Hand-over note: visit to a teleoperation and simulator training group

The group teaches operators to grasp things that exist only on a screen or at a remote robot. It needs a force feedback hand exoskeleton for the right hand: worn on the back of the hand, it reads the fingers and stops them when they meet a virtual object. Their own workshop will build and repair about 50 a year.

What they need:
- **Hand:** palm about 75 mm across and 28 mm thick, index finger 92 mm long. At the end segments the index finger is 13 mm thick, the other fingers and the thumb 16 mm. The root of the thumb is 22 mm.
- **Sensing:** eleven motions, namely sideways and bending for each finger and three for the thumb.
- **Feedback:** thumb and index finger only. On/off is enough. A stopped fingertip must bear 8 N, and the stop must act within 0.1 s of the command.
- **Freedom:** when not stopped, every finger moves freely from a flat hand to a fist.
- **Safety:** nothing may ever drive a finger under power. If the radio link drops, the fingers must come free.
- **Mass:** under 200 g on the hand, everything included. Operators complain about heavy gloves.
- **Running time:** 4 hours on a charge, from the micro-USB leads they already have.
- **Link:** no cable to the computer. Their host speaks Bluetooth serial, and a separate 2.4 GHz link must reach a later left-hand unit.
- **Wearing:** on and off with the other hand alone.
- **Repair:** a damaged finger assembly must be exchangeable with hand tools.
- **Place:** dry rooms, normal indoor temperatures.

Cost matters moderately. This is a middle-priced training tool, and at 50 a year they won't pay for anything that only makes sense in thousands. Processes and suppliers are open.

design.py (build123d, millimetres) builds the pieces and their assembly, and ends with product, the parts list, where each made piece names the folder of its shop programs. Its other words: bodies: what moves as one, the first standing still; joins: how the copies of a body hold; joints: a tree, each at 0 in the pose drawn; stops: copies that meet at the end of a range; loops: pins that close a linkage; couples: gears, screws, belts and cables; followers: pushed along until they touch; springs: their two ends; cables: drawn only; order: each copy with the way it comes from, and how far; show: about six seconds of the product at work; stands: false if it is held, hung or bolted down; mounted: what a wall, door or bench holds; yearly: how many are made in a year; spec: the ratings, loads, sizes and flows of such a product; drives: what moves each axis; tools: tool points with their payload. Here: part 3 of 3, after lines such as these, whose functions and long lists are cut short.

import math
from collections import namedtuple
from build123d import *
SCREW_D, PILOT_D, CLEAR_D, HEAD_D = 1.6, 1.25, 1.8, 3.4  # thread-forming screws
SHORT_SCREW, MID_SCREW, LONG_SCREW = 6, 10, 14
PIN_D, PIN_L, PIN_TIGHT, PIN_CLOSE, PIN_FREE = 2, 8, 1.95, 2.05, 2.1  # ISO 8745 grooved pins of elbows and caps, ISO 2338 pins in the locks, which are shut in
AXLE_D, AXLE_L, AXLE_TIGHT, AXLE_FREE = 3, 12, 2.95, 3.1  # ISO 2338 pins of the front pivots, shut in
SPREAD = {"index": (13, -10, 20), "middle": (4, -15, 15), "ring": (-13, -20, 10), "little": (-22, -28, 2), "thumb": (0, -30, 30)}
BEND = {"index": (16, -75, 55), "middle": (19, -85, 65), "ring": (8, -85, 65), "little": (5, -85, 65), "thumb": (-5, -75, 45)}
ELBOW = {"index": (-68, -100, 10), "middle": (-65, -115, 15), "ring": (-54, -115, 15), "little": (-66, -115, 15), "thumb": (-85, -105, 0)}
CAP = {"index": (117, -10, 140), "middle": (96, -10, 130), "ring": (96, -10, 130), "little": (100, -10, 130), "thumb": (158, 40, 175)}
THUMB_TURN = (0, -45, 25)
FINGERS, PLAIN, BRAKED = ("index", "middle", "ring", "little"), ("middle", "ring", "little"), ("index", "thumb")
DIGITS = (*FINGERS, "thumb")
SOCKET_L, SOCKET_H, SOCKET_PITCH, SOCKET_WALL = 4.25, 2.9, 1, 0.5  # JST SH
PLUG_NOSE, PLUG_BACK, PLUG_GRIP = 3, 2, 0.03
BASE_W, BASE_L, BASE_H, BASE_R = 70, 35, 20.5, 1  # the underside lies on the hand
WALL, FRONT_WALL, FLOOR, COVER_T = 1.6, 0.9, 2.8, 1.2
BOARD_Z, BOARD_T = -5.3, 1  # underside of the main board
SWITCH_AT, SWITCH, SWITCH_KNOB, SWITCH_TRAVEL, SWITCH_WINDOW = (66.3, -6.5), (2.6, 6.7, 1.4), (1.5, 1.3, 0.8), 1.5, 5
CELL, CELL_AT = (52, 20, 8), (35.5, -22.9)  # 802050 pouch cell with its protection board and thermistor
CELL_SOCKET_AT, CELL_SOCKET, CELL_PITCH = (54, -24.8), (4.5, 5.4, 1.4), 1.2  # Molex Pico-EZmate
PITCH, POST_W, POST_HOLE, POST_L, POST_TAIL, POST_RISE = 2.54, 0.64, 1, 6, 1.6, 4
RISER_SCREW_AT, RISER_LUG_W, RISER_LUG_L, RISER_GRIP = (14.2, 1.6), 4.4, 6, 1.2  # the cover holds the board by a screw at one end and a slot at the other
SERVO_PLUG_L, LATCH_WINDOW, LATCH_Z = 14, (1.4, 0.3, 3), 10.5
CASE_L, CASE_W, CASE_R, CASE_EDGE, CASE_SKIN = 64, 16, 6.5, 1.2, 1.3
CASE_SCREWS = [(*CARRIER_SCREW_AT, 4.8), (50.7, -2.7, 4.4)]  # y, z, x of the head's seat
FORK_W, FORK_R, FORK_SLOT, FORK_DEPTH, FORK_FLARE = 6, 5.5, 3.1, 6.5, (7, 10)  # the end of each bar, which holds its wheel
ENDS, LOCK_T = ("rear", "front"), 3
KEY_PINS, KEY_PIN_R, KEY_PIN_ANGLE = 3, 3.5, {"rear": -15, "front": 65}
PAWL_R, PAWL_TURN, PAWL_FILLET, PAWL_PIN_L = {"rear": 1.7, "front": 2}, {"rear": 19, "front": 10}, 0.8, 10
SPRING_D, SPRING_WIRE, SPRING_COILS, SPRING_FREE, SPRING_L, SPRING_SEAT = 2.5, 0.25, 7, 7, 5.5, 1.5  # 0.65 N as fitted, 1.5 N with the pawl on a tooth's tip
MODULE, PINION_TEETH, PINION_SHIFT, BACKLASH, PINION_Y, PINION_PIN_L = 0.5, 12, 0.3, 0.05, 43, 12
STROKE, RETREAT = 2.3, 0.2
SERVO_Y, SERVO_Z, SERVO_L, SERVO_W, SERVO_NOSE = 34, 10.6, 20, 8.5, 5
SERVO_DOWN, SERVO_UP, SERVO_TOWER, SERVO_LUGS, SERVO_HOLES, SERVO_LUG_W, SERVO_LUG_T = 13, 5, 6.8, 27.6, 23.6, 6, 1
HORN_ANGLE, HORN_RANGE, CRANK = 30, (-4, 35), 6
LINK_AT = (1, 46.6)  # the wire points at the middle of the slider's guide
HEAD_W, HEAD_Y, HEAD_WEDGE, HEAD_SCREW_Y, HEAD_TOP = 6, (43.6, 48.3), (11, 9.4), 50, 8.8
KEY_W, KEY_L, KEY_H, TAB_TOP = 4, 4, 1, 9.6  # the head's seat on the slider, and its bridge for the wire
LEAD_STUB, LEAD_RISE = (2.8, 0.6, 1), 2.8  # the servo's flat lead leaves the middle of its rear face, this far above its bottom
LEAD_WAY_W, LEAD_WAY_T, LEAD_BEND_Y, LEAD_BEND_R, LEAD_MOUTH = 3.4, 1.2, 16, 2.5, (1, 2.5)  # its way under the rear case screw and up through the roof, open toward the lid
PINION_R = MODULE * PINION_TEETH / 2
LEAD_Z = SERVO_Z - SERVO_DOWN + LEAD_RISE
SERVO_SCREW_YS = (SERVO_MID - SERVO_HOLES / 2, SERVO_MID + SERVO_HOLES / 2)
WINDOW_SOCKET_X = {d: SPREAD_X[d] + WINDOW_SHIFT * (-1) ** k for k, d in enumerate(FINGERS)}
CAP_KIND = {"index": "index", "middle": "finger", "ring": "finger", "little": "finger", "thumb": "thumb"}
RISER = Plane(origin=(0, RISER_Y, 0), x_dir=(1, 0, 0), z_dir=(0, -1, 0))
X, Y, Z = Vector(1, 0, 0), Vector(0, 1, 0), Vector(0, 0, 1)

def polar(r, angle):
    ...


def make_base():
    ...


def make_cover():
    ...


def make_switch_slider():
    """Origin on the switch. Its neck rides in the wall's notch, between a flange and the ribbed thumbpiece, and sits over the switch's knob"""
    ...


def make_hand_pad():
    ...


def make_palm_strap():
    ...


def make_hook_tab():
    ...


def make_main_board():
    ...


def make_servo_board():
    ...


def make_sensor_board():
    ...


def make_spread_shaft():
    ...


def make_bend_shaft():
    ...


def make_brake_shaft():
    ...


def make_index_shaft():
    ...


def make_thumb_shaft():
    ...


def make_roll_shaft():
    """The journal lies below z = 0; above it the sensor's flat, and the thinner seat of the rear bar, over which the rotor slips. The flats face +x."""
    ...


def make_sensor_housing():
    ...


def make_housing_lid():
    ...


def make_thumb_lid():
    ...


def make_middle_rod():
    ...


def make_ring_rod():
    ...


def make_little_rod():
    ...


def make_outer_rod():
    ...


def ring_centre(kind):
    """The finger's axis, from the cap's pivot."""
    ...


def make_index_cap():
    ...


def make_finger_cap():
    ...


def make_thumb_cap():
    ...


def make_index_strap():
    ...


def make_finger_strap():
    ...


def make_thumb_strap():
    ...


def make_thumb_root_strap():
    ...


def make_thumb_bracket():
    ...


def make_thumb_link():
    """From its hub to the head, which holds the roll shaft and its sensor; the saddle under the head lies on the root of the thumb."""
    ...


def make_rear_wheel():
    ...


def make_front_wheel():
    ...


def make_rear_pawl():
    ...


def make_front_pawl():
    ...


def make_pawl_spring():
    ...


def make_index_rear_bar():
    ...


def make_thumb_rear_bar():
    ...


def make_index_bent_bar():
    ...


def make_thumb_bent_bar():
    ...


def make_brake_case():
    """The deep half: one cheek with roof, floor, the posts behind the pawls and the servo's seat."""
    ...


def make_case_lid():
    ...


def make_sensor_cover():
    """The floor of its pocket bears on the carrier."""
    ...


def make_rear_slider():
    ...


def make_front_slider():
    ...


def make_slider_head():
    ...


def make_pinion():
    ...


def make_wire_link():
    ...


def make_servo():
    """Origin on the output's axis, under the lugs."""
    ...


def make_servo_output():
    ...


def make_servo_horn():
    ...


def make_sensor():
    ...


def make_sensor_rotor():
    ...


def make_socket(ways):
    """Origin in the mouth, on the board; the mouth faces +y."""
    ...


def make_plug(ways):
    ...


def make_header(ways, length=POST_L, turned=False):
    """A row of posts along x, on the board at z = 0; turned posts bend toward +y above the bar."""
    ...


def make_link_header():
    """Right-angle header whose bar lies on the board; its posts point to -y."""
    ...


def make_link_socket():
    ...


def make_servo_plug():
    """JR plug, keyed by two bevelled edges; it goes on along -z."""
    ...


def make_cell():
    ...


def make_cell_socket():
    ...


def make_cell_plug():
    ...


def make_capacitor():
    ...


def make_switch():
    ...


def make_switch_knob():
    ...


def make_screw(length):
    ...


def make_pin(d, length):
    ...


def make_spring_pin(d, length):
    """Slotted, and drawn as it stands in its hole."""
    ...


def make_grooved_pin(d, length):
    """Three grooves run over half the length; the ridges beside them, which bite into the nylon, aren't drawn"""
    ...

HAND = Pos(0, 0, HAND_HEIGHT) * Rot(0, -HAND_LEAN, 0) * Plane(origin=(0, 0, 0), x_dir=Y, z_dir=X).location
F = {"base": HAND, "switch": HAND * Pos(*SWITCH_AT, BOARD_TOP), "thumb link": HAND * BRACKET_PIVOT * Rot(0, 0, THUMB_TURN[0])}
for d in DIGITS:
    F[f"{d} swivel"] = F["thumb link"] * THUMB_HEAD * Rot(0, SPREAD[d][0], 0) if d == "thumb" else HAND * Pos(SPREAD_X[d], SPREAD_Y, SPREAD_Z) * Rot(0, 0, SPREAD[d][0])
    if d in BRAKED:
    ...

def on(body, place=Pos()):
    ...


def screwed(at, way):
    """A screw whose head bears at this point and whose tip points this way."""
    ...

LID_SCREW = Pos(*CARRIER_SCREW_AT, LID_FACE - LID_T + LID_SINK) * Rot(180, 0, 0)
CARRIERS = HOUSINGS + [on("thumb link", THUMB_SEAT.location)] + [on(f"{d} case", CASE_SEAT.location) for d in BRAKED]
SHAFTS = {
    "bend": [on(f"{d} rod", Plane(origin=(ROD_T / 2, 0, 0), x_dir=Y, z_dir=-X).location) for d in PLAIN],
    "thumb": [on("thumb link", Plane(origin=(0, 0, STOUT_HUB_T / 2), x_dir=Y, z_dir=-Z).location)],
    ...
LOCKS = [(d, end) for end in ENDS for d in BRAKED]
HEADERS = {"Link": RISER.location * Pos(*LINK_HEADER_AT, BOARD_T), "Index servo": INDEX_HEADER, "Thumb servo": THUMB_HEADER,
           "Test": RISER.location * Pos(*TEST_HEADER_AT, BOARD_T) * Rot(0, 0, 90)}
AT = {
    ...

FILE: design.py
    "Board screw": [on("base", RISER.location * Pos(*RISER_SCREW_AT, BOARD_T))],
    "Lid screw": [(b, f * LID_SCREW) for b, f in CARRIERS[:5]],
    "Rear case screw": [on(f"{d} case", screwed((CASE_SCREWS[0][2], *CASE_SCREWS[0][:2]), -X)) for d in BRAKED],
    "Front case screw": [on(f"{d} case", screwed((CASE_SCREWS[1][2], *CASE_SCREWS[1][:2]), -X)) for d in BRAKED],
    "Servo screw": [on(f"{d} case", Pos(0, y, SERVO_Z + SERVO_LUG_T)) for d in BRAKED for y in SERVO_SCREW_YS],
    "Head screw": [on(f"{d} front slider", Pos(0, HEAD_SCREW_Y, HEAD_TOP)) for d in BRAKED],
}


def copies(name, piece):
    return [place * piece for _, place in AT[name]]


if __name__ == "__main__":
    short_screw, pin = make_screw(SHORT_SCREW), make_grooved_pin(PIN_D, PIN_L)
    assembly = Compound(children=[
        *copies("Base", make_base()),  # Base
        *copies("Cover", make_cover()),  # Cover
        *copies("Hand pad", make_hand_pad()),  # Hand pad
        *copies("Palm strap", make_palm_strap()),  # Palm strap
        *copies("Hook tab", make_hook_tab()),  # Hook tab
        *copies("Main board", make_main_board()),  # Main board
        *copies("Servo board", make_servo_board()),  # Servo board
        *copies("Cell", make_cell()),  # Cell
        *copies("Cell socket", make_cell_socket()),  # Cell socket
        *copies("Cell plug", make_cell_plug()),  # Cell plug
        *copies("Capacitor", make_capacitor()),  # Capacitor
        *copies("Power switch", make_switch()),  # Power switch
        *copies("Power switch knob", make_switch_knob()),  # Power switch knob
        *copies("Switch slider", make_switch_slider()),  # Switch slider
        *copies("Link socket", make_link_socket()),  # Link socket
        *copies("Link header", make_link_header()),  # Link header
        *copies("Index servo header", make_header(3)),  # Index servo header
        *copies("Thumb servo header", make_header(3, turned=True)),  # Thumb servo header
        *copies("Test header", make_header(2)),  # Test header
        *copies("Servo plug", make_servo_plug()),  # Servo plug
        *copies("Window socket", make_socket(3)),  # Window socket
        *copies("Board plug", make_plug(3)),  # Board plug
        *copies("Side socket", make_socket(6)),  # Side socket
        *copies("Side plug", make_plug(6)),  # Side plug
        *copies("Sensor board", make_sensor_board()),  # Sensor board
        *copies("Sensor socket", make_socket(3)),  # Sensor socket
        *copies("Sensor plug", make_plug(3)),  # Sensor plug
        *copies("Angle sensor", make_sensor()),  # Angle sensor
        *copies("Angle sensor rotor", make_sensor_rotor()),  # Angle sensor rotor
        *copies("Spread shaft", make_spread_shaft()),  # Spread shaft
        *copies("Bend shaft", make_bend_shaft()),  # Bend shaft
        *copies("Brake shaft", make_brake_shaft()),  # Brake shaft
        *copies("Index shaft", make_index_shaft()),  # Index shaft
        *copies("Thumb shaft", make_thumb_shaft()),  # Thumb shaft
        *copies("Roll shaft", make_roll_shaft()),  # Roll shaft
        *copies("Sensor housing", make_sensor_housing()),  # Sensor housing
        *copies("Housing lid", make_housing_lid()),  # Housing lid
        *copies("Middle rod", make_middle_rod()),  # Middle rod
        *copies("Ring rod", make_ring_rod()),  # Ring rod
        *copies("Little rod", make_little_rod()),  # Little rod
        *copies("Outer rod", make_outer_rod()),  # Outer rod
        *copies("Index cap", make_index_cap()),  # Index cap
        *copies("Finger cap", make_finger_cap()),  # Finger cap
        *copies("Thumb cap", make_thumb_cap()),  # Thumb cap
        *copies("Index strap", make_index_strap()),  # Index strap
        *copies("Finger strap", make_finger_strap()),  # Finger strap
        *copies("Thumb strap", make_thumb_strap()),  # Thumb strap
        *copies("Thumb bracket", make_thumb_bracket()),  # Thumb bracket
        *copies("Thumb link", make_thumb_link()),  # Thumb link
        *copies("Thumb lid", make_thumb_lid()),  # Thumb lid
        *copies("Thumb root strap", make_thumb_root_strap()),  # Thumb root strap
        *copies("Index rear bar", make_index_rear_bar()),  # Index rear bar
        *copies("Thumb rear bar", make_thumb_rear_bar()),  # Thumb rear bar
        *copies("Index bent bar", make_index_bent_bar()),  # Index bent bar
        *copies("Thumb bent bar", make_thumb_bent_bar()),  # Thumb bent bar
        *copies("Brake case", make_brake_case()),  # Brake case
        *copies("Case lid", make_case_lid()),  # Case lid
        *copies("Sensor cover", make_sensor_cover()),  # Sensor cover
        *copies("Rear slider", make_rear_slider()),  # Rear slider
        *copies("Front slider", make_front_slider()),  # Front slider
        *copies("Slider head", make_slider_head()),  # Slider head
        *copies("Rear wheel", make_rear_wheel()),  # Rear wheel
        *copies("Front wheel", make_front_wheel()),  # Front wheel
        *copies("Rear pawl", make_rear_pawl()),  # Rear pawl
        *copies("Front pawl", make_front_pawl()),  # Front pawl
        *copies("Pawl spring", make_pawl_spring()),  # Pawl spring
        *copies("Pinion", make_pinion()),  # Pinion
        *copies("Wire link", make_wire_link()),  # Wire link
        *copies("Servo", make_servo()),  # Servo
        *copies("Servo output", make_servo_output()),  # Servo output
        *copies("Servo horn", make_servo_horn()),  # Servo horn
        *copies("Front pin", make_pin(AXLE_D, AXLE_L)),  # Front pin
        *copies("Pinion pin", make_pin(PIN_D, PINION_PIN_L)),  # Pinion pin
        *copies("Pawl pin", make_pin(PIN_D, PAWL_PIN_L)),  # Pawl pin
        *copies("Key pin", make_spring_pin(PIN_D, FORK_W)),  # Key pin
        *copies("Elbow pin", pin),  # Elbow pin
        *copies("Cap pin", pin),  # Cap pin
        *copies("Roll key pin", pin),  # Roll key pin
        *copies("Roll stop pin", make_spring_pin(PIN_D, PIN_L)),  # Roll stop pin
        *copies("Cover screw", make_screw(MID_SCREW)),  # Cover screw
        *copies("Bracket screw", short_screw),  # Bracket screw
        *copies("Board screw", short_screw),  # Board screw
        *copies("Lid screw", short_screw),  # Lid screw
        *copies("Rear case screw", make_screw(LONG_SCREW)),  # Rear case screw
        *copies("Front case screw", short_screw),  # Front case screw
        *copies("Servo screw", short_screw),  # Servo screw
        *copies("Head screw", short_screw),  # Head screw
    ])


# ---------------------------------------------------------------- Product


def made(name, material, finish, **more):
    return {name: {"folder": name.lower().replace(" ", "_"), "material": material, "finish": finish, **more}}


def bought(what, material, finish, grams):
    return {"bought": what, "material": material, "finish": finish, "grams": grams}


PRINTED = ("Base", "Cover", "Sensor housing", "Housing lid", "Middle rod", "Ring rod", "Little rod", "Outer rod", "Index cap", "Finger cap", "Thumb cap",
           "Thumb bracket", "Thumb link", "Thumb lid", "Index rear bar", "Thumb rear bar", "Index bent bar", "Thumb bent bar",
           "Brake case", "Case lid", "Sensor cover", "Rear slider", "Front slider", "Slider head", "Switch slider")
STRAPS = ("Palm strap", "Hook tab", "Index strap", "Finger strap", "Thumb strap", "Thumb root strap")
SERVO = "sub-micro hobby servo 3.7 g, 20 x 8.5 x 19.8, coreless motor, 300:1 gears, potentiometer, 5 V 0.5 A, 0.059 N m"
SLIDE_SWITCH = "slide switch SPDT, surface mount, side knob, 1.5 mm travel, 12 V 0.3 A"
SENSOR = "hollow-shaft rotary potentiometer 10k, 11 mm, 4 mm D bore, 333 deg"

PIECES = {
    **{k: v for name in PRINTED for k, v in made(name, "PA12", "black plastic").items()},
    **{k: v for name in STRAPS for k, v in made(name, "fabric", "black fabric").items()},
    **{k: v for kind in SHAFTS for k, v in made(f"{kind.title()} shaft", "stainless steel 303", "stainless steel").items()},
    **{k: v for name in ("Rear wheel", "Front wheel") for k, v in made(name, "stainless steel 420", "blackened steel").items()},
    **{k: v for name in ("Rear pawl", "Front pawl") for k, v in made(name, "stainless steel 420", "stainless steel").items()},
    **made("Pawl spring", "stainless steel 304", "stainless steel"),
    **made("Hand pad", "foam", "black foam"),
    **made("Pinion", "acetal (POM)", "white plastic"),
    **made("Wire link", "stainless steel 304", "stainless steel"),
    **made("Main board", "FR4", "black plastic"),
    **made("Sensor board", "FR4", "green plastic"),
    **made("Servo board", "FR4", "white plastic"),
    "Servo": bought(SERVO, "PC", "black plastic", 3.3),
    "Servo output": bought(SERVO, "brass", "zinc steel", 0.3),
    "Servo horn": bought(SERVO, "acetal (POM)", "white plastic", 0.1),
    "Angle sensor": bought(SENSOR, "PPS", "black plastic", 0.3),
    "Angle sensor rotor": bought(SENSOR, "PPS", "white plastic", 0.06),
    "Cell": bought("lithium polymer pouch cell 802050 with 3 A protection board and 10k NTC thermistor, three leads, 3.7 V, 0.8 Ah", "foil pouch, lithium polymer", "silver foil", 16),
    "Cell socket": bought("Molex Pico-EZmate socket, 3 ways, 2.5 A", "PA6", "black plastic", 0.05),
    "Cell plug": bought("Molex Pico-EZmate plug, 3 ways, 2.5 A", "PA6", "black plastic", 0.04),
    "Capacitor": bought("flat double-layer capacitor 21 x 14 x 2.5, 5.5 V, 0.33 F, 0.06 ohm", "aluminium", "silver foil", 1.5),
    "Power switch": bought(SLIDE_SWITCH, "PA6", "tin", 0.06),
    "Power switch knob": bought(SLIDE_SWITCH, "PA6", "black plastic", 0.01),
    "Sensor socket": bought("JST SH side-entry socket, 3 ways, 1 A", "PA6", "white plastic", 0.08),
    "Sensor plug": bought("JST SH plug, 3 ways, white, 1 A", "PBT", "white plastic", 0.05),
    "Window socket": bought("JST SH top-entry socket, 3 ways, 1 A", "PA6", "black plastic", 0.08),
    "Board plug": bought("JST SH plug, 3 ways, black, 1 A", "PBT", "black plastic", 0.05),
    "Side socket": bought("JST SH side-entry socket, 6 ways, 1 A", "PA6", "black plastic", 0.13),
    "Side plug": bought("JST SH plug, 6 ways, white, 1 A", "PBT", "white plastic", 0.09),
    "Link socket": bought("pin socket connector 1x4, 2.54 mm pitch, 3.5 mm high, 3 A", "PBT", "black plastic", 0.25),
    "Link header": bought("pin header connector 1x4, 2.54 mm pitch, angled, 3 A", "PBT", "black plastic", 0.25),
    "Index servo header": bought("pin header connector 1x3, 2.54 mm pitch, straight, 3 A", "PBT", "black plastic", 0.18),
    "Thumb servo header": bought("pin header connector 1x3, 2.54 mm pitch, angled, 3 A", "PBT", "tin", 0.2),
    "Test header": bought("pin header connector 1x2, 2.54 mm pitch, straight, 3 A", "PBT", "tin", 0.12),
    "Servo plug": bought("JR connector plug, 3 ways, 2.54 mm pitch, 3 A", "PBT", "black plastic", 0.4),
    "Front pin": {"bought": f"ISO2338 {AXLE_D}x{AXLE_L}"},
    **{name: {"bought": f"ISO2338 {PIN_D}x{length}"} for name, length in (("Pinion pin", PINION_PIN_L), ("Pawl pin", PAWL_PIN_L))},
    **{name: bought(f"slotted spring pin {PIN_D} x {length}, ISO 8752", "stainless steel 420", "stainless steel", grams) for name, length, grams in (("Key pin", FORK_W, 0.09), ("Roll stop pin", PIN_L, 0.12))},
    **{name: bought(f"grooved pin {PIN_D} x {PIN_L}, half-length taper grooves, ISO 8745", "stainless steel 303", "stainless steel", 0.19) for name in ("Elbow pin", "Cap pin", "Roll key pin")},
    **{name: {"bought": f"TAPPING {SCREW_D}x{SHORT_SCREW}", "finish": "blackened steel"} for name in ("Bracket screw", "Board screw", "Lid screw", "Servo screw", "Front case screw")},
    "Cover screw": {"bought": f"TAPPING {SCREW_D}x{MID_SCREW}", "finish": "blackened steel"},
    "Rear case screw": {"bought": f"TAPPING {SCREW_D}x{LONG_SCREW}", "finish": "blackened steel"},
    "Head screw": {"bought": f"TAPPING {SCREW_D}x{SHORT_SCREW}"},
}
BODIES = {body: [f"{name}-{k + 1}" for name, places in AT.items() for k, (b, _) in enumerate(places) if b == body] for body in F}


def point(body, at=(0, 0, 0)):
    return [round(v, 4) for v in (F[body] * Pos(*at)).position]


def heading(place, way):
    return [round(v, 5) for v in (place * Pos(Vector(way).normalized())).position - place.position]


def copy_of(name, body):
    """The first copy of a piece on a body."""
    return next(c for c in BODIES[body] if c.rsplit("-", 1)[0] == name)


def numbered(name, *numbers):
    return [f"{name}-{k}" for k in numbers or range(1, len(AT[name]) + 1)]


def link_of(digit, part):
    """The copy that is the swivel, rod, bar or cap of a digit."""
    braked = {"swivel": f"{digit.title()} rear bar", "case": "Brake case", "bar": f"{digit.title()} bent bar"}
    plain = {"swivel": "Sensor housing", "rod": f"{digit.title()} rod", "bar": "Outer rod"}
    names = {**(braked if digit in BRAKED else plain), "cap": f"{CAP_KIND[digit].title()} cap"}
    return copy_of(names[part], f"{digit} {part}")


# ---- Joints. The wearer's fingers move the linkages; only the two servos are driven.
JOINTS, STOPS, LOOPS, COUPLES, FOLLOWERS, SPRINGS, DRIVES = [], [], [], [], [], [], []


def joint(name, kind, parent, child, axis, **more):
    JOINTS.append({"name": name, "type": kind, "on": parent, "moves": child, "at": point(child), "axis": heading(F[child], axis), **more})


def worn_hinge(name, parent, child, axis, angles, between):
    worn, low, high = angles
    joint(name, "hinge", parent, child, axis, range=[low - worn, high - worn], holds_by="posed" if name in FALLING else "hand", **({"after": AFTER[name]} if name in AFTER else {}))
    STOPS.extend({"joint": name, "at": end - worn, "between": between} for end in (low, high))


# Every hinge turns freely and is held by the wearer's finger alone; off the hand, these fall to their stops
FALLING = ("index spread", "index bend", "thumb rotation", "thumb bend", *(f"{d} elbow" for d in FINGERS))
# Neighbouring fingers spread together, and the little finger's bend and elbow go together to keep its cap clear of the base
AFTER = {
    "index spread": {"middle spread": -12, "ring spread": -7, "little spread": -6},
    "middle spread": {"ring spread": -7, "little spread": -6, "ring bend": 15},
    "ring spread": {"middle spread": 11, "index spread": 7, "little spread": -6},
    "little spread": {"ring spread": 20, "middle spread": 11, "index spread": 7},
    "little bend": {"little elbow": 40},
    "little elbow": {"little bend": 20},
}

worn_hinge("thumb rotation", "base", "thumb link", Z, THUMB_TURN, ["Thumb link-1", "Thumb bracket-1"])
for d in DIGITS:
    root, axis, stop = ("thumb link", Y, ["Roll stop pin-1", "Thumb link-1"]) if d == "thumb" else ("base", Z, [link_of(d, "swivel"), "Base-1"])
    upper = "case" if d in BRAKED else "rod"
    worn_hinge(f"{d} spread", root, f"{d} swivel", axis, SPREAD[d], stop)
    worn_hinge(f"{d} bend", f"{d} swivel", f"{d} {upper}", X, BEND[d], [link_of(d, upper), link_of(d, "swivel")])
    worn_hinge(f"{d} elbow", f"{d} {upper}", f"{d} bar", X, ELBOW[d], [link_of(d, "bar"), link_of(d, upper)])
    worn_hinge(f"{d} cap", f"{d} bar", f"{d} cap", X, CAP[d], [link_of(d, "cap"), link_of(d, "bar")])
joint("power", "slide", "base", "switch", Y, range=[0, SWITCH_TRAVEL], holds_by=["Power switch-1", "Power switch knob-1"])
for k, d in enumerate(BRAKED, 1):
    joint(f"{d} brake", "hinge", f"{d} case", f"{d} horn", Z, range=list(HORN_RANGE))
    joint(f"{d} wire", "hinge", f"{d} horn", f"{d} wire", Z)
    joint(f"{d} front slider", "slide", f"{d} case", f"{d} front slider", Y, range=[-RETREAT, STROKE])
    joint(f"{d} pinion", "hinge", f"{d} case", f"{d} pinion", X)
    joint(f"{d} rear slider", "slide", f"{d} case", f"{d} rear slider", -Y, range=[-RETREAT, STROKE])
    LOOPS.append({"between": [f"{d} wire", f"{d} front slider"], "at": point(f"{d} case", (*LINK_AT, TAB_TOP)), "axis": heading(F[f"{d} case"], Z)})
    COUPLES.append({"follows": f"{d} pinion", "drive": f"{d} front slider", "ratio": -math.degrees(1 / PINION_R), "between": [f"Pinion-{k}", f"Front slider-{k}"]})
    COUPLES.append({"follows": f"{d} rear slider", "drive": f"{d} pinion", "ratio": -math.radians(PINION_R), "between": [f"Rear slider-{k}", f"Pinion-{k}"]})
    DRIVES.append({"joint": f"{d} brake", "by": [f"Servo-{k}", f"Servo output-{k}"], "rated": 0.02, "peak": 0.059, "speed": 500})
for k, (d, end) in enumerate(LOCKS, 1):
    body, slider = f"{d} {end} pawl", f"{d} {end} slider"
    wheel, spring = copy_of(f"{end.title()} wheel", f"{d} swivel" if end == "rear" else f"{d} bar"), f"Pawl spring-{k}"
    joint(body, "hinge", f"{d} case", body, -X, range=[-2, PAWL_TURN[end]])
    FOLLOWERS.append({"joint": body, "between": [copy_of(f"{end.title()} pawl", body), copy_of(f"{end.title()} slider", slider), wheel], "toward": 1})
    tail, seat = ([round(v, 4) for v in (AT["Pawl spring"][k - 1][1] * Pos(0, 0, z)).position] for z in (0, SPRING_L))
    SPRINGS.append({"copy": spring, "from": [slider, seat], "to": [body, tail]})


def joins(how, firsts, seconds):
    seconds = seconds * len(firsts) if len(seconds) == 1 else seconds
    return [[a, b, how] for a, b in zip(firsts, seconds)]


JOINS = [
    *joins("press", ["Index shaft-1", *numbered("Spread shaft")], [link_of(d, "swivel") for d in FINGERS]),
    *joins("press", numbered("Bend shaft"), [link_of(d, "rod") for d in PLAIN]),
    *joins("press", numbered("Brake shaft"), [link_of(d, "swivel") for d in BRAKED]),
    *joins("press", ["Thumb shaft-1", "Roll shaft-1", "Roll key pin-1", "Roll stop pin-1"], ["Thumb link-1", "Thumb rear bar-1", "Thumb rear bar-1", "Roll shaft-1"]),
    *joins("press", [copy for kind in SHAFTS for copy in numbered(f"{kind.title()} shaft")], numbered("Angle sensor rotor")),
    *joins("press", numbered("Key pin"), [link_of(d, "swivel" if end == "rear" else "bar") for d, end in LOCKS for _ in range(KEY_PINS)]),
    *joins("press", numbered("Key pin"), [f"{end.title()} wheel-{BRAKED.index(d) + 1}" for d, end in LOCKS for _ in range(KEY_PINS)]),
    *joins("press", numbered("Pawl pin"), numbered("Brake case") * len(ENDS)),
    *joins("press", numbered("Front pin"), [link_of(d, "bar") for d in BRAKED]),
    *joins("press", numbered("Pinion pin"), numbered("Brake case")),
    *joins("press", numbered("Elbow pin"), [link_of(d, "rod") for d in PLAIN]),
    *joins("press", numbered("Cap pin"), [link_of(d, "cap") for d in DIGITS]),
    # Plugs are held by the spring of their contacts
    *joins("press", numbered("Sensor plug"), numbered("Sensor socket")),
    *joins("press", numbered("Board plug"), [*numbered("Window socket"), "Sensor socket-8"]),
    *joins("press", ["Side plug-1", "Cell plug-1", "Link header-1"], ["Side socket-1", "Cell socket-1", "Link socket-1"]),
    *joins("press", numbered("Servo plug"), ["Index servo header-1", "Thumb servo header-1"]),
    *joins("solder", numbered("Angle sensor"), numbered("Sensor board") + ["Main board-1"] * 4),
    *joins("solder", numbered("Sensor socket"), numbered("Sensor board") + ["Main board-1"]),
    *joins("solder", [*numbered("Window socket"), "Side socket-1", "Cell socket-1", "Capacitor-1", "Link socket-1", "Power switch-1"], ["Main board-1"]),
    *joins("solder", [f"{name} header-1" for name in HEADERS], ["Servo board-1"]),
    *joins("glue", ["Hand pad-1", "Cell-1"], ["Base-1"]),  # double-sided tape
    # Each strap is threaded through and closes on itself by hook and loop; the palm strap's near end is sewn
    *joins("tie", ["Palm strap-1", "Thumb root strap-1"], ["Base-1", "Thumb link-1"]),
    ["Hook tab-1", "Palm strap-1", "sew"],
    *joins("tie", [copy_of(f"{CAP_KIND[d].title()} strap", f"{d} cap") for d in DIGITS], [link_of(d, "cap") for d in DIGITS]),
]


# ---- Order of assembly


def place_of(copy):
    name, number = copy.rsplit("-", 1)
    return AT[name][int(number) - 1][1]


def put(what, way=None, travel=15, place=None):
    """way: where it comes from, in its own frame or in that of place."""
    what = [what] if isinstance(what, str) else what
    return {"put": what} if way is None else {"put": what, "from": heading(place or place_of(what[0]), way), "travel": travel}


def put_hub(what, body, angles, axis):
    """A hub goes into its slot midway between the stops."""
    worn, low, high = angles
    return put(what, Y.rotate(Axis((0, 0, 0), axis), (low + high) / 2 - worn), 15, F[body])


def threaded(copy):
    return {"put": [copy], "in_place": "threaded"}


def group(name, *steps):
    return {"group": name, "steps": list(steps)}


def sensor_group(k):
    return group(f"sensor {k}", put(f"Sensor board-{k}"), put([f"Angle sensor-{k}", f"Angle sensor rotor-{k}"], Z, 5), put(f"Sensor socket-{k}", Z, 5))


def fit_sensor(k):
    return put(f"@sensor {k}", -Z, 18, place_of(f"Sensor board-{k}"))


def close_housing(k, lid):
    return [fit_sensor(k), put(lid, -Z, 15), put(f"Lid screw-{k}", Z, 8), put(f"Sensor plug-{k}", Y, 6)]


def fit_cap(digit):
    cap = f"{digit} cap"
    away = polar(1, -CAP[digit][0])
    return [put(link_of(digit, "cap"), (0, away.X, away.Y), 10), put(copy_of("Cap pin", cap), Z, 12), threaded(copy_of(f"{CAP_KIND[digit].title()} strap", cap))]


def plain_chain(k, digit):
    return [
        sensor_group(k),
        group(f"{digit} chain", put(f"Sensor housing-{k}"), put_hub(link_of(digit, "rod"), f"{digit} rod", BEND[digit], X), put(f"Bend shaft-{k}", Z), *close_housing(k, f"Housing lid-{k}"),
              put(f"Outer rod-{k}", Y, 10), put(f"Elbow pin-{k}", Z, 12), *fit_cap(digit)),
    ]


def lock_groups(k, digit, end):
    """A bar with its wheel and axle, and a slider with its pawl and spring; axle, teeth, slider and the pawl's bore are greased as they go together."""
    n, name = LOCKS.index((digit, end)), end.title()
    bar, way, axle = (link_of(digit, "swivel"), Y, f"Brake shaft-{k}") if end == "rear" else (link_of(digit, "bar"), -Y, f"Front pin-{k}")
    return [
        group(f"{digit} {end} bar", put(bar), put(f"{name} wheel-{k}", way, 15, place_of(bar)), put(axle, Z), put(numbered("Key pin", *range(KEY_PINS * n + 1, KEY_PINS * (n + 1) + 1)), Z)),
        group(f"{digit} {end} lock", put(f"{name} slider-{k}"), put(f"{name} pawl-{k}", Y, 10), put(f"Pawl spring-{n + 1}", -Z, 8, F[f"{digit} case"])),
    ]


def brake_unit(k, digit):
    case, sensor = F[f"{digit} case"], k + 5
    return [
        sensor_group(sensor),
        *[step for end in ENDS for step in lock_groups(k, digit, end)],
        group(f"{digit} chain", put(f"Brake case-{k}"), put(f"Pinion pin-{k}", Z), *[put(f"@{digit} {end} lock", X, 15, case) for end in ENDS],
              put(numbered("Pawl pin", k, k + len(BRAKED)), Z), put(f"Pinion-{k}", Z),
              *[put(f"@{digit} {end} bar", X, 20, case) for end in ENDS],
              put([f"Servo-{k}", f"Servo output-{k}", f"Servo horn-{k}"], X), put(numbered("Servo screw", 2 * k - 1, 2 * k), Z), put(f"Case lid-{k}", X), put(f"Front case screw-{k}", Z),
              fit_sensor(sensor), put(f"Sensor cover-{k}", -X), put(f"Rear case screw-{k}", Z, 20), put(f"Sensor plug-{sensor}", Y, 6),
              put(f"Slider head-{k}", Z), put(f"Head screw-{k}", Z), threaded(f"Wire link-{k}"),  # head and horn are threaded on the wire before they are screwed down
              *fit_cap(digit)),
    ]


ORDER = [
    *[step for k, d in enumerate(PLAIN, 1) for step in plain_chain(k, d)],
    *[step for k, d in enumerate(BRAKED, 1) for step in brake_unit(k, d)],
    sensor_group(4),
    sensor_group(5),
    group("thumb link", put("Thumb link-1"), put("Roll shaft-1", Z, 20), put("Roll stop pin-1", Z), *close_housing(5, "Thumb lid-1"),
          put("@thumb chain", Y, 12, F["thumb swivel"]), put("Roll key pin-1", Z, 12), threaded("Thumb root strap-1")),
    group("thumb", put("Thumb bracket-1"), put_hub("@thumb link", "thumb link", THUMB_TURN, Z), put("Thumb shaft-1", Z, 22), *close_housing(4, "Housing lid-4")),
    # The spread sensors are soldered while they sit on the four flatted pins of a gauge that is reamed in the base's jig: that sets their pitch,
    # and leaves each rotor turned as its shaft stands with the swivel laid against its stop
    group("main board", put("Main board-1"), *[put([f"Angle sensor-{k}", f"Angle sensor rotor-{k}"], Z, 5) for k in range(8, 12)],
          put(["Side socket-1", "Sensor socket-8", "Cell socket-1", "Capacitor-1"], -Z, 5, HAND), put([*numbered("Window socket"), "Link socket-1"], Z, 5, HAND),
          put(["Power switch-1", "Power switch knob-1"], Z, 5), put("Cell plug-1", Z, 5)),  # the cell is plugged in on its slack lead just before the board goes down
    group("servo board", put("Servo board-1"), *[put(f"{name} header-1", Z, 5) for name in HEADERS]),
    put("Base-1"),
    put("Cell-1", Z, 20),
    *[put_hub(f"@{d} chain", f"{d} swivel", SPREAD[d], Z) for d in FINGERS],
    put(["Index shaft-1", *numbered("Spread shaft")], Z, 20),
    put("@main board", Z, 10, HAND),
    put("Switch slider-1", Z, 8),
    put("Cover-1", Z, 6),
    put(numbered("Cover screw"), Z, 10),
    put("@servo board", Z, 8, HAND),
    put("Board screw-1", Z, 10),
    put("@thumb", -Y, 20, HAND),
    put("Bracket screw-1", Z, 8),
    put("Side plug-1", Y, 6),
    put("Board plug-5", Y, 6),
    put(numbered("Board plug", 1, 2, 3, 4), Y, 6),
    put("Servo plug-1", Z, 8),
    put("Servo plug-2", Z, 8),
    put("Hand pad-1", -Z, 10),
    threaded("Palm strap-1"),
    put("Hook tab-1", Y),  # it is sewn on before the strap is threaded
]

# ---- Electrics
# Cell: 3.7 V, 0.8 Ah, cut off at 3 A, on a red and a black lead to the cell plug and a resettable fuse that holds 2 A; both servos stalled draw 1.9 A from it.
#   It is charged at 0.25 A from the USB socket; a yellow lead brings the cell's own thermistor to the charger. The slide switch cuts the cell off from both rails through a transistor.
# 5 V rail: step-up converter on the main board, 1.2 A, through the link header to the servo board. Each servo (0.5 A stalled) has its
#   driver inside and gets ground, 5 V and its pulse by a brown, red and orange lead from a header of the servo board.
# 3.3 V rail: regulator on the main board, 0.6 A, for the controller, both radios and the eleven sensors (0.33 mA each).
# Capacitor: 0.33 F, charged from the 5 V rail through a limiter at 0.1 A. When the cell fails or is switched off, it feeds the servos through a Schottky diode
#   and the 3.3 V regulator through a supply selector, and the controller, which watches the cell's voltage, withdraws the locks.
# The four spread sensors sit on the main board. The seven others reach a converter input each by three green leads: the fingers' bend
#   through the cover's windows, the thumb's spread and bend by the side plug, its rotation by the rear plug.
# Every lead arches away from its pivots, with slack for their whole range.
# There is no stop button: no motor can move a finger. A lock that is pressed hard stays in until the finger eases, and the servo then draws its pawl;
#   the straps open with one hand.
# The controller's program, which sets each servo's two end points, rests a stalled servo between tries and withdraws the locks when the host falls silent or the cell is gone, is left out
WIRE_D, WIRE_PITCH = 0.8, 0.9
GREEN, SERVO_COLOURS, CELL_COLOURS = ["#1f8a55"] * 3, ["#4a2418", "#c0281e", "#f08a1e"], ["#151515", "#e6c21e", "#c0281e"]  # the cell's red lead goes to pin 1 of its plug
COIL_FROM, COIL_TO, COIL_R, COIL_TURNS = Vector(-12, 13.5, 12), Vector(-4.5, -1.5, 21), 4.5, 2.25


def terminal(copy, at, way, across=X, pitch=SOCKET_PITCH):
    """Where leads leave a part: body, point, direction, the row of the contacts and its pitch."""
    name, number = copy.rsplit("-", 1)
    body, place = AT[name][int(number) - 1]
    return body, (place * Pos(*at)).position, Vector(heading(place, way)), Vector(heading(place, across)), pitch


def plug(copy, shift=0):
    return terminal(copy, (shift, PLUG_BACK, SOCKET_H / 2), Y)


def stations(body, *points):
    return [(body, Vector(point(body, tuple(p)))) for p in points]


def leads(colours, start, way, end):
    """Wires side by side from one terminal to another; they twist more and more on the way."""
    bodies, points = zip(start[:2], *way, end[:2])
    steps = [(b - a).normalized() for a, b in zip(points, points[1:])]
    tangents = [start[2], *[(a + b).normalized() for a, b in zip(steps, steps[1:])], -end[2]]
    rows = [start[3]]
    for a, b in zip(tangents, tangents[1:]):
        rows.append((rows[-1] - (a + b) * (rows[-1].dot(b) / (1 + a.dot(b)))).normalized())
    twist = math.degrees(math.atan2(rows[-1].cross(end[3]).dot(tangents[-1]), rows[-1].dot(end[3])))
    pitches = [start[4], *[WIRE_PITCH] * len(way), end[4]]
    rows = [row.rotate(Axis((0, 0, 0), t), twist * (k / (len(rows) - 1)) ** 2) * pitch for k, (row, t, pitch) in enumerate(zip(rows, tangents, pitches))]
    listed = lambda v: [round(c, 3) for c in v]
    return [{"d": WIRE_D, "finish": f"{colour} plastic", "through": [[b, listed(p + row * (k - (len(colours) - 1) / 2)), listed(t)] for b, p, row, t in zip(bodies, points, rows, tangents)]}
            for k, colour in enumerate(colours)]

def servo_leads(k, way):
    start = terminal(f"Servo-{k}", (0, SERVO_NOSE - SERVO_L - LEAD_STUB[1], LEAD_Z - SERVO_Z), -Y, X, WIRE_PITCH)
    centre, up_y = Vector(LEAD_BEND_Y, LEAD_Z + LEAD_BEND_R), LEAD_BEND_Y - LEAD_BEND_R
    bend = [(0, p.X, p.Y) for p in (centre + polar(LEAD_BEND_R, a) for a in (270, 240, 210, 180))]
    channel = stations(f"{BRAKED[k - 1]} case", *bend, (0, up_y, CASE_R - 1.5), (0, up_y, CASE_R + 0.5), (0, up_y - 1.5, CASE_R + 4))
    return leads(SERVO_COLOURS, start, channel + way, terminal(f"Servo plug-{k}", (0, 0, SERVO_PLUG_L), Z, pitch=PITCH))


def finger_loop(digit):
    x = WINDOW_SOCKET_X[digit]
    return stations("base", (x, -6, 14), (x, -14, 20), (x, -20, 15.5), (x, -15.5, 8))


def coil():
    """The index servo's spare lead, wound round the sensor's."""
    axis = Plane(origin=COIL_FROM, x_dir=(COIL_TO - COIL_FROM).cross(Z), z_dir=COIL_TO - COIL_FROM)
    count, length = round(4 * COIL_TURNS), (COIL_TO - COIL_FROM).length
    return stations("base", *[axis.from_local_coords(polar(COIL_R, 90 * (k - 1)) + Z * length * k / count) for k in range(count + 1)])


def cell_slack():
    """The cell's leads rise at its end and lie in one loop under the board, so that the board can be lifted."""
    (x, y), middle, r = (CELL_AT[0] + CELL[0] / 2, CELL_SOCKET_AT[1]), FLOOR - BASE_H + CELL[2] / 2, 3.4
    rise = [(x + p.X, y, middle + 2.8 + p.Y) for p in (polar(2.8, a) for a in range(-45, 91, 45))]
    loop = [Vector(x - (10.5 if a <= 270 else 4.3), y - r, middle + 5.6 + (a - 90) / 220) + polar(r, a) for a in range(90, 406, 45)]
    return stations("base", *rise, *loop)


CELL_END = (CELL[0] / 2, CELL_SOCKET_AT[1] - CELL_AT[1], CELL[2] / 2)
CABLES = [
    *[wire for k, d in enumerate(PLAIN, 1) for wire in leads(GREEN, plug(f"Sensor plug-{k}"), finger_loop(d), plug(f"Board plug-{k + 1}"))],
    *leads(GREEN, plug("Sensor plug-6"), stations("base", COIL_FROM, COIL_TO, (3.5, -9.5, 18), (9.5, -12.5, 8)), plug("Board plug-1")),
    *servo_leads(1, coil() + stations("base", (12, -2.5, 9))),
    *leads(GREEN, plug("Sensor plug-7"), stations("thumb case", (-6, 6, 14)) + stations("thumb link", (0.5, 62, 20), (-3, 44, 14), (-2.5, 30, 10), (5, 18, 9.5))
           + stations("base", (-18, -45, -12.5), (-13, -32, -7)), plug("Side plug-1", 1.5 * SOCKET_PITCH)),
    *leads(GREEN, plug("Sensor plug-5"), stations("thumb link", (3.6, 40.5, 16.5), (1.5, 35, 15.5), (1.5, 28, 9.5), (8.5, 17, 7.5)) + stations("base", (-15, -39.5, -12), (-10, -27, -10)), plug("Side plug-1", -1.5 * SOCKET_PITCH)),
    *servo_leads(2, stations("thumb case", (1.5, 6, 13)) + stations("thumb link", (6.5, 62, 20), (4, 50, 21.5), (3, 38, 21), (4.5, 25, 14)) + stations("base", (-20, -48, -16), (-20.5, -40, -6), (-7, -38.5, -1))),
    *leads(GREEN, plug("Sensor plug-4"), stations("base", (13.1, -37.5, -4.5), (14.6, -36.1, -5.1), (19.8, -37.1, -7.8), (26, -37.1, -10.9), (31.6, -39.7, -10.5), (30.7, -43.4, -8.3),
                                                  (26.6, -43.5, -7.5), (24.5, -38.8, -7.5)), plug("Board plug-5")),
    *leads(CELL_COLOURS, terminal("Cell-1", CELL_END, X, Y, CELL_PITCH), cell_slack(), terminal("Cell plug-1", (CELL_SOCKET[0] / 2, 0, 0.9), X, -Y, CELL_PITCH)),
]


def curl(digit, bend, elbow, cap):
    return {f"{digit} bend": bend, f"{digit} elbow": elbow, f"{digit} cap": cap}


def locks(turn):
    return {f"{d} brake": turn for d in BRAKED}


OPEN = {"index spread": 6, "middle spread": 4, "ring spread": -5, "little spread": -5, "thumb rotation": 5, "thumb spread": 12,
        **{k: v for d in DIGITS for k, v in curl(d, 10, -7, 8).items()}}
GRASP = {"index spread": -6, "middle spread": 0, "ring spread": 4, "little spread": 6, "thumb rotation": -15, "thumb spread": -3,
         **curl("index", -19, 0.5, -15), **curl("thumb", -25, 2.5, -20),
         **{k: v for d in PLAIN for k, v in curl(d, -28, 20, -24).items()}}
FIST = {**curl("middle", -52, 36, -43), **curl("ring", -53, 39, -45), **curl("little", -44, 29, -43)}
SHOW = [
    {"move": OPEN, "seconds": 1},
    {"move": GRASP, "seconds": 1.6},
    {"move": locks(HORN_RANGE[1]), "seconds": 0.4},
    {"move": FIST, "seconds": 1},
    {"move": locks(0), "seconds": 0.4},
    {"move": dict.fromkeys(GRASP, 0), "seconds": 1.6},
]
FINGERTIP_FORCE = 8  # newtons that a lock holds: up to 0.75 N m at its pivot

product = {
    "name": "Force feedback hand exoskeleton",
    "yearly": 50,
    "pieces": PIECES,
    "bodies": BODIES,
    "joins": JOINS,
    "joints": JOINTS,
    "stops": STOPS,
    "loops": LOOPS,
    "couples": COUPLES,
    "followers": FOLLOWERS,
    "springs": SPRINGS,
    "drives": DRIVES,
    "cables": CABLES,
    "order": ORDER,
    "show": SHOW,
    "stands": False,
    "mounted": ["Base-1"],  # strapped to the back of the hand
    "tools": [{"on": link_of(d, "cap"), "at": point(f"{d} cap", tuple(ring_centre(d).position)), "payload_kg": 0} for d in BRAKED],  # it carries nothing
    "spec": {
        "grams": 167,
        "volts": 3.7,
        "run_hours": 4,
        "use": "held",  # worn
        "loads": [{"joint": f"{d} {pivot}", "newtons": FINGERTIP_FORCE} for d in BRAKED for pivot in ("bend", "elbow")],
    },
}
